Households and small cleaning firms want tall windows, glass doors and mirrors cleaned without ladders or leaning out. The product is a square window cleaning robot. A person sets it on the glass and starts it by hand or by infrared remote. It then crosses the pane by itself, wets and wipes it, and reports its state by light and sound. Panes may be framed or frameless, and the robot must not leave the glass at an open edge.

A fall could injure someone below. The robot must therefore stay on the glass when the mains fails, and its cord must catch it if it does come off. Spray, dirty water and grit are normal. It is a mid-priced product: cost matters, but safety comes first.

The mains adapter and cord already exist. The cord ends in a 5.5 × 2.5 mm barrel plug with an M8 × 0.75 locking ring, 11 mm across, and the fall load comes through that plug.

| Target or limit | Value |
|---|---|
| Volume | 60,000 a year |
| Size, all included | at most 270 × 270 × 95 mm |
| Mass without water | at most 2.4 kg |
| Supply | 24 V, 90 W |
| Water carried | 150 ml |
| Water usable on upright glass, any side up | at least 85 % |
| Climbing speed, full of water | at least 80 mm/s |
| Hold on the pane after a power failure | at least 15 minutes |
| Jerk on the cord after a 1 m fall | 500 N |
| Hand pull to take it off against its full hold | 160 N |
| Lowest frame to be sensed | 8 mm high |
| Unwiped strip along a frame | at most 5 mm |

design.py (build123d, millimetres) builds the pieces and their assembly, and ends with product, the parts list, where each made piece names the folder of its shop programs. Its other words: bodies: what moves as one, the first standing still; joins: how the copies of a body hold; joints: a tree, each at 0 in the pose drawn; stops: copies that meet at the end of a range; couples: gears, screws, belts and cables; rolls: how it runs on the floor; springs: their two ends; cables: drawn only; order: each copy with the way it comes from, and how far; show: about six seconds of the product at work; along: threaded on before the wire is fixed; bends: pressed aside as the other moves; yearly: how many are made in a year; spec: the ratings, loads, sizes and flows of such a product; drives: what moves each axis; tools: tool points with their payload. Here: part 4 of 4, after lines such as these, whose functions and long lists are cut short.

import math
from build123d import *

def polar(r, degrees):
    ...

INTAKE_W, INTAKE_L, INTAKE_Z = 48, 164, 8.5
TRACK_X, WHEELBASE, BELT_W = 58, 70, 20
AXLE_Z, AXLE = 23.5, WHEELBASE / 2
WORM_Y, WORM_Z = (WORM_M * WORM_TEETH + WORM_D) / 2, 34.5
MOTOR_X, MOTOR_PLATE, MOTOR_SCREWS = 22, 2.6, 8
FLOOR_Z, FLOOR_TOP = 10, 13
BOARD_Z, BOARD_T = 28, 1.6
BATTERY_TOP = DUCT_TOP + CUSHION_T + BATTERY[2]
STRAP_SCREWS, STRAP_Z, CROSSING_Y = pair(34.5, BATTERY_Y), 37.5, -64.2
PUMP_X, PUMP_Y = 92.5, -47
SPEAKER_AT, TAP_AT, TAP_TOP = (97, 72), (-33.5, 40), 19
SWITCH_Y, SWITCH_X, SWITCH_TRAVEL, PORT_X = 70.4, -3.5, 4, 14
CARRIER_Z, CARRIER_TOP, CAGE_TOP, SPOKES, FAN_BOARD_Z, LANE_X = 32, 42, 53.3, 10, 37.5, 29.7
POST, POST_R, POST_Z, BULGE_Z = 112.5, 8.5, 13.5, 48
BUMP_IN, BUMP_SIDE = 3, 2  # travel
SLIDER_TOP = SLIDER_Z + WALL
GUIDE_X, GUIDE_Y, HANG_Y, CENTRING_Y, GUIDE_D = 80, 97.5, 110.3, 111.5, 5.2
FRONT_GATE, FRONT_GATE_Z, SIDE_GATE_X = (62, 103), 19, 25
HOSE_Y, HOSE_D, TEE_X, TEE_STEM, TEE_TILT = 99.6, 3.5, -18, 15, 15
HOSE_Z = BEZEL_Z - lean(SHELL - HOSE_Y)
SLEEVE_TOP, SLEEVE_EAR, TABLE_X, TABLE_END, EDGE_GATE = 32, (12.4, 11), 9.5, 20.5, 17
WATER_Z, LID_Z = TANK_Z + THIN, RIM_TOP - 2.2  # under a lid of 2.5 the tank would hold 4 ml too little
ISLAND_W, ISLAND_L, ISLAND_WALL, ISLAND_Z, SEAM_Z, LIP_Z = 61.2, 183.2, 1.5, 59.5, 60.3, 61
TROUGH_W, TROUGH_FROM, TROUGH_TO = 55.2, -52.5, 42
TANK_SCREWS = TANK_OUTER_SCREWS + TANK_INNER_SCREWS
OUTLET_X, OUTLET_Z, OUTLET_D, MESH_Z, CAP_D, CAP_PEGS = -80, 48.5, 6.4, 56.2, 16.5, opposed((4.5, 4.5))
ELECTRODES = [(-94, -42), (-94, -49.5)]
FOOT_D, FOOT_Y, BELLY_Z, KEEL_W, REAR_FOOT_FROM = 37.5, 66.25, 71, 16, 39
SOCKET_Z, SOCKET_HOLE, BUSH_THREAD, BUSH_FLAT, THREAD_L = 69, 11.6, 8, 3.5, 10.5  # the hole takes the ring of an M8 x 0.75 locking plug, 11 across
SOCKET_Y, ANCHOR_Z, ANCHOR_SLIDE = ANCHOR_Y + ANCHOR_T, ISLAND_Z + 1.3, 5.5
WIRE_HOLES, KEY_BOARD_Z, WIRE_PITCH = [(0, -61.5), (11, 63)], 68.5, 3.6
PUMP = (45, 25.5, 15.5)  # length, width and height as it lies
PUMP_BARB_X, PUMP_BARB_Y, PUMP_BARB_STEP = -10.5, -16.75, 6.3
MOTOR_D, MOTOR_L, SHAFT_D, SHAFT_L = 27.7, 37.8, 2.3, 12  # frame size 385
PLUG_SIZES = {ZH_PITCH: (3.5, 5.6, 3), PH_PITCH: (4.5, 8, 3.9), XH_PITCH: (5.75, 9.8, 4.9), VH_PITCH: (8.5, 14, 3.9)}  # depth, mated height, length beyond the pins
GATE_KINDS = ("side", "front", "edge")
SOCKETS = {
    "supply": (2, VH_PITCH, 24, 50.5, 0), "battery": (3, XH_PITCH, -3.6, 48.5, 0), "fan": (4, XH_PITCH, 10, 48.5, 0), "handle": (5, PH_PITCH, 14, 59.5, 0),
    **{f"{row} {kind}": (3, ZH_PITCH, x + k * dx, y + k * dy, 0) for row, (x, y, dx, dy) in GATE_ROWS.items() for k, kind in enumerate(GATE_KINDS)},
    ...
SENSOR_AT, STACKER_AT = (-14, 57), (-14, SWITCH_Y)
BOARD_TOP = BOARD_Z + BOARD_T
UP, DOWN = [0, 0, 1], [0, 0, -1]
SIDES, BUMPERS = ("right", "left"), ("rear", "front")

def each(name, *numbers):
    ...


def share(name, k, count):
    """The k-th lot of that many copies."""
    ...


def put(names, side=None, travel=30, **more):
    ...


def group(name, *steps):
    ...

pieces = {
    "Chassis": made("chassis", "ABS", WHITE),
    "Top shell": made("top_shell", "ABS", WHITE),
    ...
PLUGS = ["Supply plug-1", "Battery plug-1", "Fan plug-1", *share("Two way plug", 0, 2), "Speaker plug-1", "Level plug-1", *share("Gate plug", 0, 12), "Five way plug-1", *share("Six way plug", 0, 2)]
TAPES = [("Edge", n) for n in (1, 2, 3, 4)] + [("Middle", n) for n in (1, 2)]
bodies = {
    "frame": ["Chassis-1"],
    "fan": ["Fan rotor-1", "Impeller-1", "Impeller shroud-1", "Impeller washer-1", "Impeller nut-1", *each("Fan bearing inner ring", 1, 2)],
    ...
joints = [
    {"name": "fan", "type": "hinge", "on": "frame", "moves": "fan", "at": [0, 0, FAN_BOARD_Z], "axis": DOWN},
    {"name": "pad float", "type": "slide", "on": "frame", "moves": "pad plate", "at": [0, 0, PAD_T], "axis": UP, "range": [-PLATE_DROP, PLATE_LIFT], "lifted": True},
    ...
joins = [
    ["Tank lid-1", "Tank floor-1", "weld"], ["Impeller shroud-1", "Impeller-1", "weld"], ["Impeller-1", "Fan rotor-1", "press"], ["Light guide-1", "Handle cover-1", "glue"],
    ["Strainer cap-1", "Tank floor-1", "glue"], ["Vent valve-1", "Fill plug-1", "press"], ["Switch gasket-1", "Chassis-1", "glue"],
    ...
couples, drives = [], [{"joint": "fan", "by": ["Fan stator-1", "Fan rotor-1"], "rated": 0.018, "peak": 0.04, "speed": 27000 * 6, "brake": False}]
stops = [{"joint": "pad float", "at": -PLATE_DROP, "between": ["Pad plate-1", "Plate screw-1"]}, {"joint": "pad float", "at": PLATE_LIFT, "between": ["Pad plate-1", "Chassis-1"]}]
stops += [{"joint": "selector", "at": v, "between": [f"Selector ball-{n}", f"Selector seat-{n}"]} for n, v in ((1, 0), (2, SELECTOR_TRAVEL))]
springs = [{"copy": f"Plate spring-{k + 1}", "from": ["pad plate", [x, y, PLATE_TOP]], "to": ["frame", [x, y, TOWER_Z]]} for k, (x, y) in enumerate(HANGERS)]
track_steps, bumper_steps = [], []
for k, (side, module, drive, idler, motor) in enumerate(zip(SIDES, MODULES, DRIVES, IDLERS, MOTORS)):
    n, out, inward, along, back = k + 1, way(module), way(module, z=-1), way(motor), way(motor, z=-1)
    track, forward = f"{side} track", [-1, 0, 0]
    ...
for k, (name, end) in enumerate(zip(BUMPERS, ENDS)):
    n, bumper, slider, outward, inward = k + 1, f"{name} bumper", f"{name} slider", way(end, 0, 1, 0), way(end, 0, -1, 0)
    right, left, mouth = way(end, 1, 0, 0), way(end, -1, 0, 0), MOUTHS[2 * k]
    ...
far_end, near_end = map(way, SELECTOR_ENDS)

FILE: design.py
selector_steps = [*[put(f"Selector {name}", far_end, 15) for name in ("seat-1", "ball-1", "plug-1")], *[put(f"Selector {name}", near_end, 20) for name in ("seat-2", "pin-1", "ball-2", "plug-2")]]

order = [
    put("Chassis-1"), put("Speaker-1", UP), put(share("Front gate", 0, 4), UP), put(share("Front gate screw", 0, 4), UP),
    group("switch", put("Switch board-1"), put(["Main switch-1", "Main switch lever-1"], DOWN, 10), put("Service socket-1", DOWN, 10), put("Stacking header-1", UP, 10)),
    put("Switch gasket-1", UP), put("@switch", UP), put(each("Switch board screw", 1, 2), UP), put("Switch slider-1", DOWN, 10), put("Port cap-1", DOWN, 10),
    *track_steps,
    group("fan", put("Fan carrier-1"), put(["Fan stator-1", "Fan rotor-1", *each("Fan bearing outer ring", 1, 2), *each("Fan bearing inner ring", 1, 2)], UP), put(share("Fan motor screw", 0, 3), UP),
          group("impeller", put("Impeller-1"), put("Impeller shroud-1", DOWN, 10)), put("@impeller", DOWN, 15), put("Impeller washer-1", DOWN, 10), put("Impeller nut-1", DOWN, 10)),
    put("Fan seal-1", UP), put("@fan", UP, 35), put(share("Carrier screw", 0, 4), UP),
    put(each("Pump cradle", 1, 2), UP, 40), put(share("Cradle screw", 0, 4), UP, 40), put(each("Pump", 1, 2), UP, 40),
    put("Battery cushion-1", UP, 40), put("Battery-1", UP, 40), put("Battery strap-1", UP), put(each("Strap screw", 1, 2), UP),
    group("main board", put("Main board-1"), put(PLUGS, UP, 10), put("Stacking socket-1", DOWN, 10)), put("@main board", UP), put(share("Board screw", 0, 4), UP),
    *bumper_steps,
    group("top", put("Top shell-1"),
          group("tank", put("Tank floor-1"), put("Channel film-1", DOWN, 10), put(each("Level electrode", 1, 2), DOWN, 15), put("Strainer cap-1", UP, 10), put("Tank lid-1", UP, 15),
                group("selector", put("Selector body-1"), *selector_steps), put("@selector", DOWN, 10)),
          put(each("Port gasket", 1, 2), UP, 15), put("@tank", UP, 20), put(share("Tank screw", 0, len(TANK_SCREWS)), DOWN), put("Trough-1", DOWN, 60),
          group("outlet", put("Outlet grommet-1"), put("Strainer mesh-1", UP, 10)), put("@outlet", DOWN, 15), put("Outlet tee-1", DOWN, 15),
          group("handle", put("Handle base-1"),
                group("anchor", put("Tether anchor-1"), put(each("Clinch nut", 1, 2), UP, 15), put("Power socket-1", [0, 1, 0], 25), put("Socket nut-1", [0, -1, 0], 12)),
                put("@anchor", path=[[0, ANCHOR_SLIDE, 0], [0, 0, 20]]),
                group("key", put("Key board-1"), put(["Key switch-1", "Key stem-1"], UP, 10), put("Button-1", UP, 10)), put("@key", UP, 20),
                group("cover", put("Handle cover-1"), put("Light guide-1", DOWN, 15)), put("@cover", UP, 20), put(share("Grip screw", 0, 3), DOWN, 20)),
          put("@handle", UP, 20), put(each("Anchor screw", 1, 2) + each("Foot screw", 1, 2), DOWN)),
    put("@top", UP, 60), put(share("Shell screw", 0, 4), DOWN, 55),
    group("plug", put("Fill plug-1"), put("Vent valve-1", DOWN, 10)), put("@plug", UP, 15),
    put("Plate seal-1", DOWN, 15), put(share("Plate spring", 0, 4), DOWN, 25),
    group("plate", put("Pad plate-1"), put(share("Scraper", 0, 4), DOWN, 10), *[put([f"{where} hook tape-{n}", f"{where} loop tape-{n}"], DOWN, 10) for where, n in TAPES]),
    put("@plate", DOWN, 20), put(share("Plate screw", 0, 4), DOWN, 25), put("Pad-1", DOWN, 15),
]


def cable(d, colour, *corners):
    """Runs from corner to corner in bends of 3.2 diameters. A corner is (x, y, z) on the frame, or (x, y, z, body)."""
    points, owners = [Vector(c[:3]) for c in corners], [c[3] if len(c) > 3 else "frame" for c in corners]
    legs = [(b - a).normalized() for a, b in zip(points, points[1:])]
    stations = [(owners[0], points[0], legs[0])]
    for owner, corner, before, after in zip(owners[1:], points[1:], legs, legs[1:]):
        half, r = math.radians(before.get_angle(after)) / 2, 3.2 * d
        reach, bulge = r * math.tan(half), (after - before).normalized() * r * (1 / math.cos(half) - 1)
        stations += [(owner, corner - before * reach, before), (owner, corner + bulge, (before + after).normalized()), (owner, corner + after * reach, after)]
    stations.append((owners[-1], points[-1], legs[-1]))
    return {"d": d, "finish": f"{colour} rubber", "through": [[owner, [round(v, 2) for v in p], [round(v, 3) for v in t]] for owner, p, t in stations]}


def plug_end(name, height, way=0):
    """The corner over a socket and the point where the wire enters it, so many pitches off its middle."""
    ways, pitch, x, y, angle = SOCKETS[name]
    dx, dy = polar(way * pitch, angle)
    return (x + dx, y + dy, height), (x + dx, y + dy, BOARD_TOP + PLUG_SIZES[pitch][1])


# Routes of wires and hoses
# Rails: 24 V 3.75 A from the adapter, by the socket's two 20 AWG wires and a 5 A fuse; 14.8 V 3 A from the battery, through a diode, when the
#   adapter fails; the main switch cuts both with a P-channel FET; 5 V 2 A from a step-down converter; 3.3 V 0.3 A from a regulator.
#   A switching charger fills the battery to 16.8 V at 0.4 A, and watches its thermistor.
# Fan, 2.5 A: its own driver, on a four-wire loom (supply, ground, speed, tacho). Track motors, limited to 1 A: one DRV8871 each, on six-wire
#   looms that also carry the encoders. Pumps, 0.3 A at 5 V: one FET each. Speaker: the amplifier. Level electrodes, in the channel that feeds both pumps: an analogue input.
# Twelve optical gates: inputs of the controller, each on a three-wire lead with its own plug. Button, lamp and remote receiver: the handle's loom.
# The pressure sensor is on the main board, and a tube joins it to the chamber.
# On the battery the fan is governed to 20200 rpm, which it reaches down to 12.4 V: 2100 Pa and 25 W for 20 minutes, 81 N on the glass against 22 N of weight.
# Looms and hoses to the top shell are 80 longer than drawn, so that it can be lifted and unplugged; the spare length lies over the battery and the pumps
LOW, HIGH, TOP, HOSE_RUN = 43, 45.4, 48, OUTLET_Z
LANE_END, LANES = 28, {"power": 33.2, "gates": 35, "thin": 40.3}  # between the fan carrier's fingers and a track module
OUTBOARD, PAST_COVER = 78, 85  # beside a track motor, and round its gear cover's screw
motor_end, barb_x, barb_y = -MOTOR_X + MOTOR_L + 7.5, PUMP_X + PUMP_BARB_X, -PUMP_Y - PUMP_BARB_Y
barb_z = [FLOOR_TOP + 2 + (PUMP[2] + s * PUMP_BARB_STEP) / 2 for s in (1, -1)]
motor_x, motor_z, fan_z = TRACK_X + WORM_Z, AXLE_Z + WORM_Y + 9.8, FAN_BOARD_Z + BOARD_T + 1.5
cables = [
    cable(HOSE_D, "#e8e8e8", (*TAP_AT, TAP_TOP), (*TAP_AT, 48.6), (*SENSOR_AT, 48.6), (*SENSOR_AT, BOARD_TOP + 7.6)),
    cable(HOSE_D, "#e8e8e8", (OUTLET_X, 9, HOSE_RUN), (OUTLET_X, 50, HOSE_RUN), (-barb_x, 75.5, HOSE_RUN), (-barb_x, 75.5, barb_z[0]), (-barb_x, barb_y, barb_z[0])),
    cable(HOSE_D, "#e8e8e8", (OUTLET_X, -9, HOSE_RUN), (OUTLET_X, -14, HOSE_RUN), (-PAST_COVER, -33, HOSE_RUN), (-PAST_COVER, CROSSING_Y, HOSE_RUN), (60, CROSSING_Y, HOSE_RUN),
          (barb_x, -75.5, HOSE_RUN), (barb_x, -75.5, barb_z[0]), (barb_x, -barb_y, barb_z[0])),
]
for k, colour in ((1, "red"), (0, "black"), (-1, "white")):
    step = 1.6 * k
    lane = step - LANES["power"]
    cables += [
        cable(1.4, ("black", "white", "red")[k + 1], (step - 25, -50, BATTERY_TOP), (step - 25, -50, TOP), (lane, -LANE_END, TOP), (lane, LANE_END + 1 - k, TOP), *plug_end("battery", TOP, k)),
        cable(1.4, colour, (2.5 * k, 19.5, fan_z), (2.5 * k, 26, fan_z), (2.5 * k, 35, 47.5), *plug_end("fan", 47.5, k + 0.5)),
        cable(1.4, colour, (WIRE_HOLES[1][0], WIRE_HOLES[1][1] + WIRE_PITCH * (k + 1), KEY_BOARD_Z), (WIRE_HOLES[1][0], WIRE_HOLES[1][1] + step, 52), *plug_end("handle", 42, k + 1)),
        cable(1.4, colour, (motor_x + 2 * k, -motor_end, motor_z), (motor_x + 2 * k, -32 - step, motor_z), (OUTBOARD - step, -32 - step, TOP), (OUTBOARD - step, 18, TOP),
              (PAST_COVER - step, 30, TOP), (PAST_COVER - step, 56 - step, TOP), *plug_end("right motor", 45, -k - 1.5)),
        cable(1.4, colour, (2 * k - motor_x, motor_end, motor_z), (2 * k - motor_x, 48, 41.5), (-74, 60 - step, 41.5), *plug_end("left motor", 44, -k - 1.5)),
    ]
for s, colour in ((1, "red"), (-1, "black")):
    tag = (PUMP_X + 4.3, PUMP[0] - PUMP[2] / 2 - PUMP_Y - 1.2, FLOOR_TOP + 2 + PUMP[2] / 2 + 5 * s)
    rise, pin_y, slot_y = PUMP_X - 1.5 + 0.8 * s, ELECTRODES[s < 0][1], WIRE_HOLES[0][1] + 0.6
    lane, thin, round_end = LANES["power"] + 0.8 * s, LANES["thin"] + 0.65 * s, CROSSING_Y - 2 + 0.65 * s
    cables += [
        cable(1.6, colour, (1.6 * s, SOCKET_Y + 7.5, SOCKET_Z), (1.6 * s, slot_y, SOCKET_Z), (1.6 * s, slot_y, TOP + 0.8), (lane, -LANE_END - 6 - s, TOP + 0.8), (lane, LANE_END, TOP + 0.8), *plug_end("supply", TOP + 0.8, s / 2)),
        cable(1.2, colour, (-tag[0], *tag[1:]), (-rise, *tag[1:]), (-rise, tag[1], LOW + 0.7 * s), (-78, 79, LOW + 0.7 * s), *plug_end("left pump", LOW + 0.7 * s, s / 2)),
        cable(1.2, colour, (tag[0], -tag[1], tag[2]), (rise, -tag[1], tag[2]), (rise, -tag[1], LOW + 0.7), (rise, round_end, LOW + 0.7), (thin, round_end, LOW + 0.7), (thin, 66 - s, LOW + 0.7), *plug_end("right pump", LOW + 0.7, s / 2)),
        cable(1.2, colour, (SPEAKER_AT[0] - 6.3, SPEAKER_AT[1] + s, FLOOR_TOP + 2.5), (SPEAKER_AT[0] - 6.3, SPEAKER_AT[1] + s, LOW), *plug_end("speaker", LOW, s / 2)),
        cable(1, "blue", (ELECTRODES[0][0], pin_y, 48), (ELECTRODES[0][0], pin_y, 44.3), (s - 89, round_end, 44.3), (-thin, round_end, 44.3), (-thin, 66 - s, 44.3), *plug_end("level", 44.3, -s)),
    ]
for name, sy in zip(BUMPERS, (1, -1)):
    bumper, slider = f"{name} bumper", f"{name} slider"
    on_end = lambda sx, corners: [(sx * c[0], sy * c[1], *c[2:]) for c in corners]
    stem = [(-TEE_X, HOSE_Y - r, HOSE_Z + z) for r, z in (polar(TEE_STEM + 12, TEE_TILT), polar(TEE_STEM, TEE_TILT))]
    cables.append(cable(HOSE_D, "#e8e8e8", *on_end(-sy, [(barb_x, barb_y, barb_z[1]), (barb_x, barb_y + 1.6, barb_z[1]), (78.3, 82, barb_z[1]), (78.3, 82, HOSE_RUN), (62, 76, HOSE_RUN), (*stem[0], bumper), (*stem[1], bumper)])))
    for side, sx in (("right", 1), ("left", -1)):
        edge = POST - (EDGE_GATE + 3) / math.sqrt(2)
        dip = 78 if sx < 0 and sy < 0 else 84  # sooner beside the selector's pocket
        for k, tail in enumerate((
                [(LANES["gates"], 90, HIGH), (SIDE_GATE_X - 3.6, CENTRING_Y - 2.8, HIGH, slider), (SIDE_GATE_X - 3.6, CENTRING_Y - 2.8, SLIDER_TOP + BOARD_T, slider)],
                [(75.5, 84, HIGH), (75.5, 84, FRONT_GATE_Z + 0.8), (72, 101, FRONT_GATE_Z + 0.8), (FRONT_GATE[0] + 3.7, 101, FRONT_GATE_Z + 0.8)],
                [(66, 92, HIGH), (dip, 92, HIGH), (edge - 6, edge - 6, SLEEVE_TOP + 0.8, bumper), (edge, edge, SLEEVE_TOP + 0.8, bumper)])):
            x = LANES["gates"] + 1.5 * k
            lane = [] if sy > 0 else [(x, -LANE_END - k, HIGH), (x, 83 - 1.5 * k, HIGH)][:2 - (k == 0)]
            cables.append(cable(1.3, "grey", *plug_end(f"{name} {side} {GATE_KINDS[k]}", HIGH)[::-1], *on_end(sx, lane + tail)))

product = {
    "name": "Square window cleaning robot",
    "yearly": 60000,
    "pieces": pieces,
    "bodies": bodies,
    "joins": joins,
    "joints": joints,
    "stops": stops,
    "couples": couples,
    "springs": springs,
    "bends": [["Plate seal-1", "Pad plate-1"]],
    "drives": drives,
    "tools": [{"on": "Tank floor-1", "at": [0, 0, WATER_Z], "payload_kg": 0.15}],  # the water
    "rolls": {"along": [0, 1, 0], "wheels": [["right track", "Drive wheel-1"], ["left track", "Drive wheel-2"]]},
    "cables": cables,
    "order": order,
    "show": [
        {"move": {"main switch": SWITCH_TRAVEL, "button": 0.25}, "seconds": 0.4},
        {"move": {"button": 0, "fan": 720}, "seconds": 0.6},
        {"move": {"roll": -200, "fan": 3600}, "seconds": 2, "steady": True},
        {"move": {"front bumper in": BUMP_IN, "fan": 3960}, "seconds": 0.3},
        {"move": {"front bumper in": 0, "roll": 0, "fan": 6840}, "seconds": 2, "steady": True},
        {"move": {"rear bumper in": BUMP_IN, "fan": 7200}, "seconds": 0.3},
        {"move": {"rear bumper in": 0, "fan": 7560}, "seconds": 0.3},
    ],
    "spec": {
        "size": [242, 242, 82], "grams": 2100, "volts": 24, "watts": 90,
        "loads": [{"on": "Power socket-1", "newtons": 500, "way": [0, -1, 0]}, {"on": "Handle base-1", "newtons": 160, "way": UP, "at": [0, 0, BELLY_Z]}],  # the jerk of a 1 m fall on the tether; a pull against full suction
        "flows": [{"of": "air", "bar": 0.04, "in": [0, 0, INTAKE_Z + 1], "out": [TROUGH_W / 2 + 0.7, 0, ISLAND_Z - 0.5], "bore": 1.5}],
    },
}
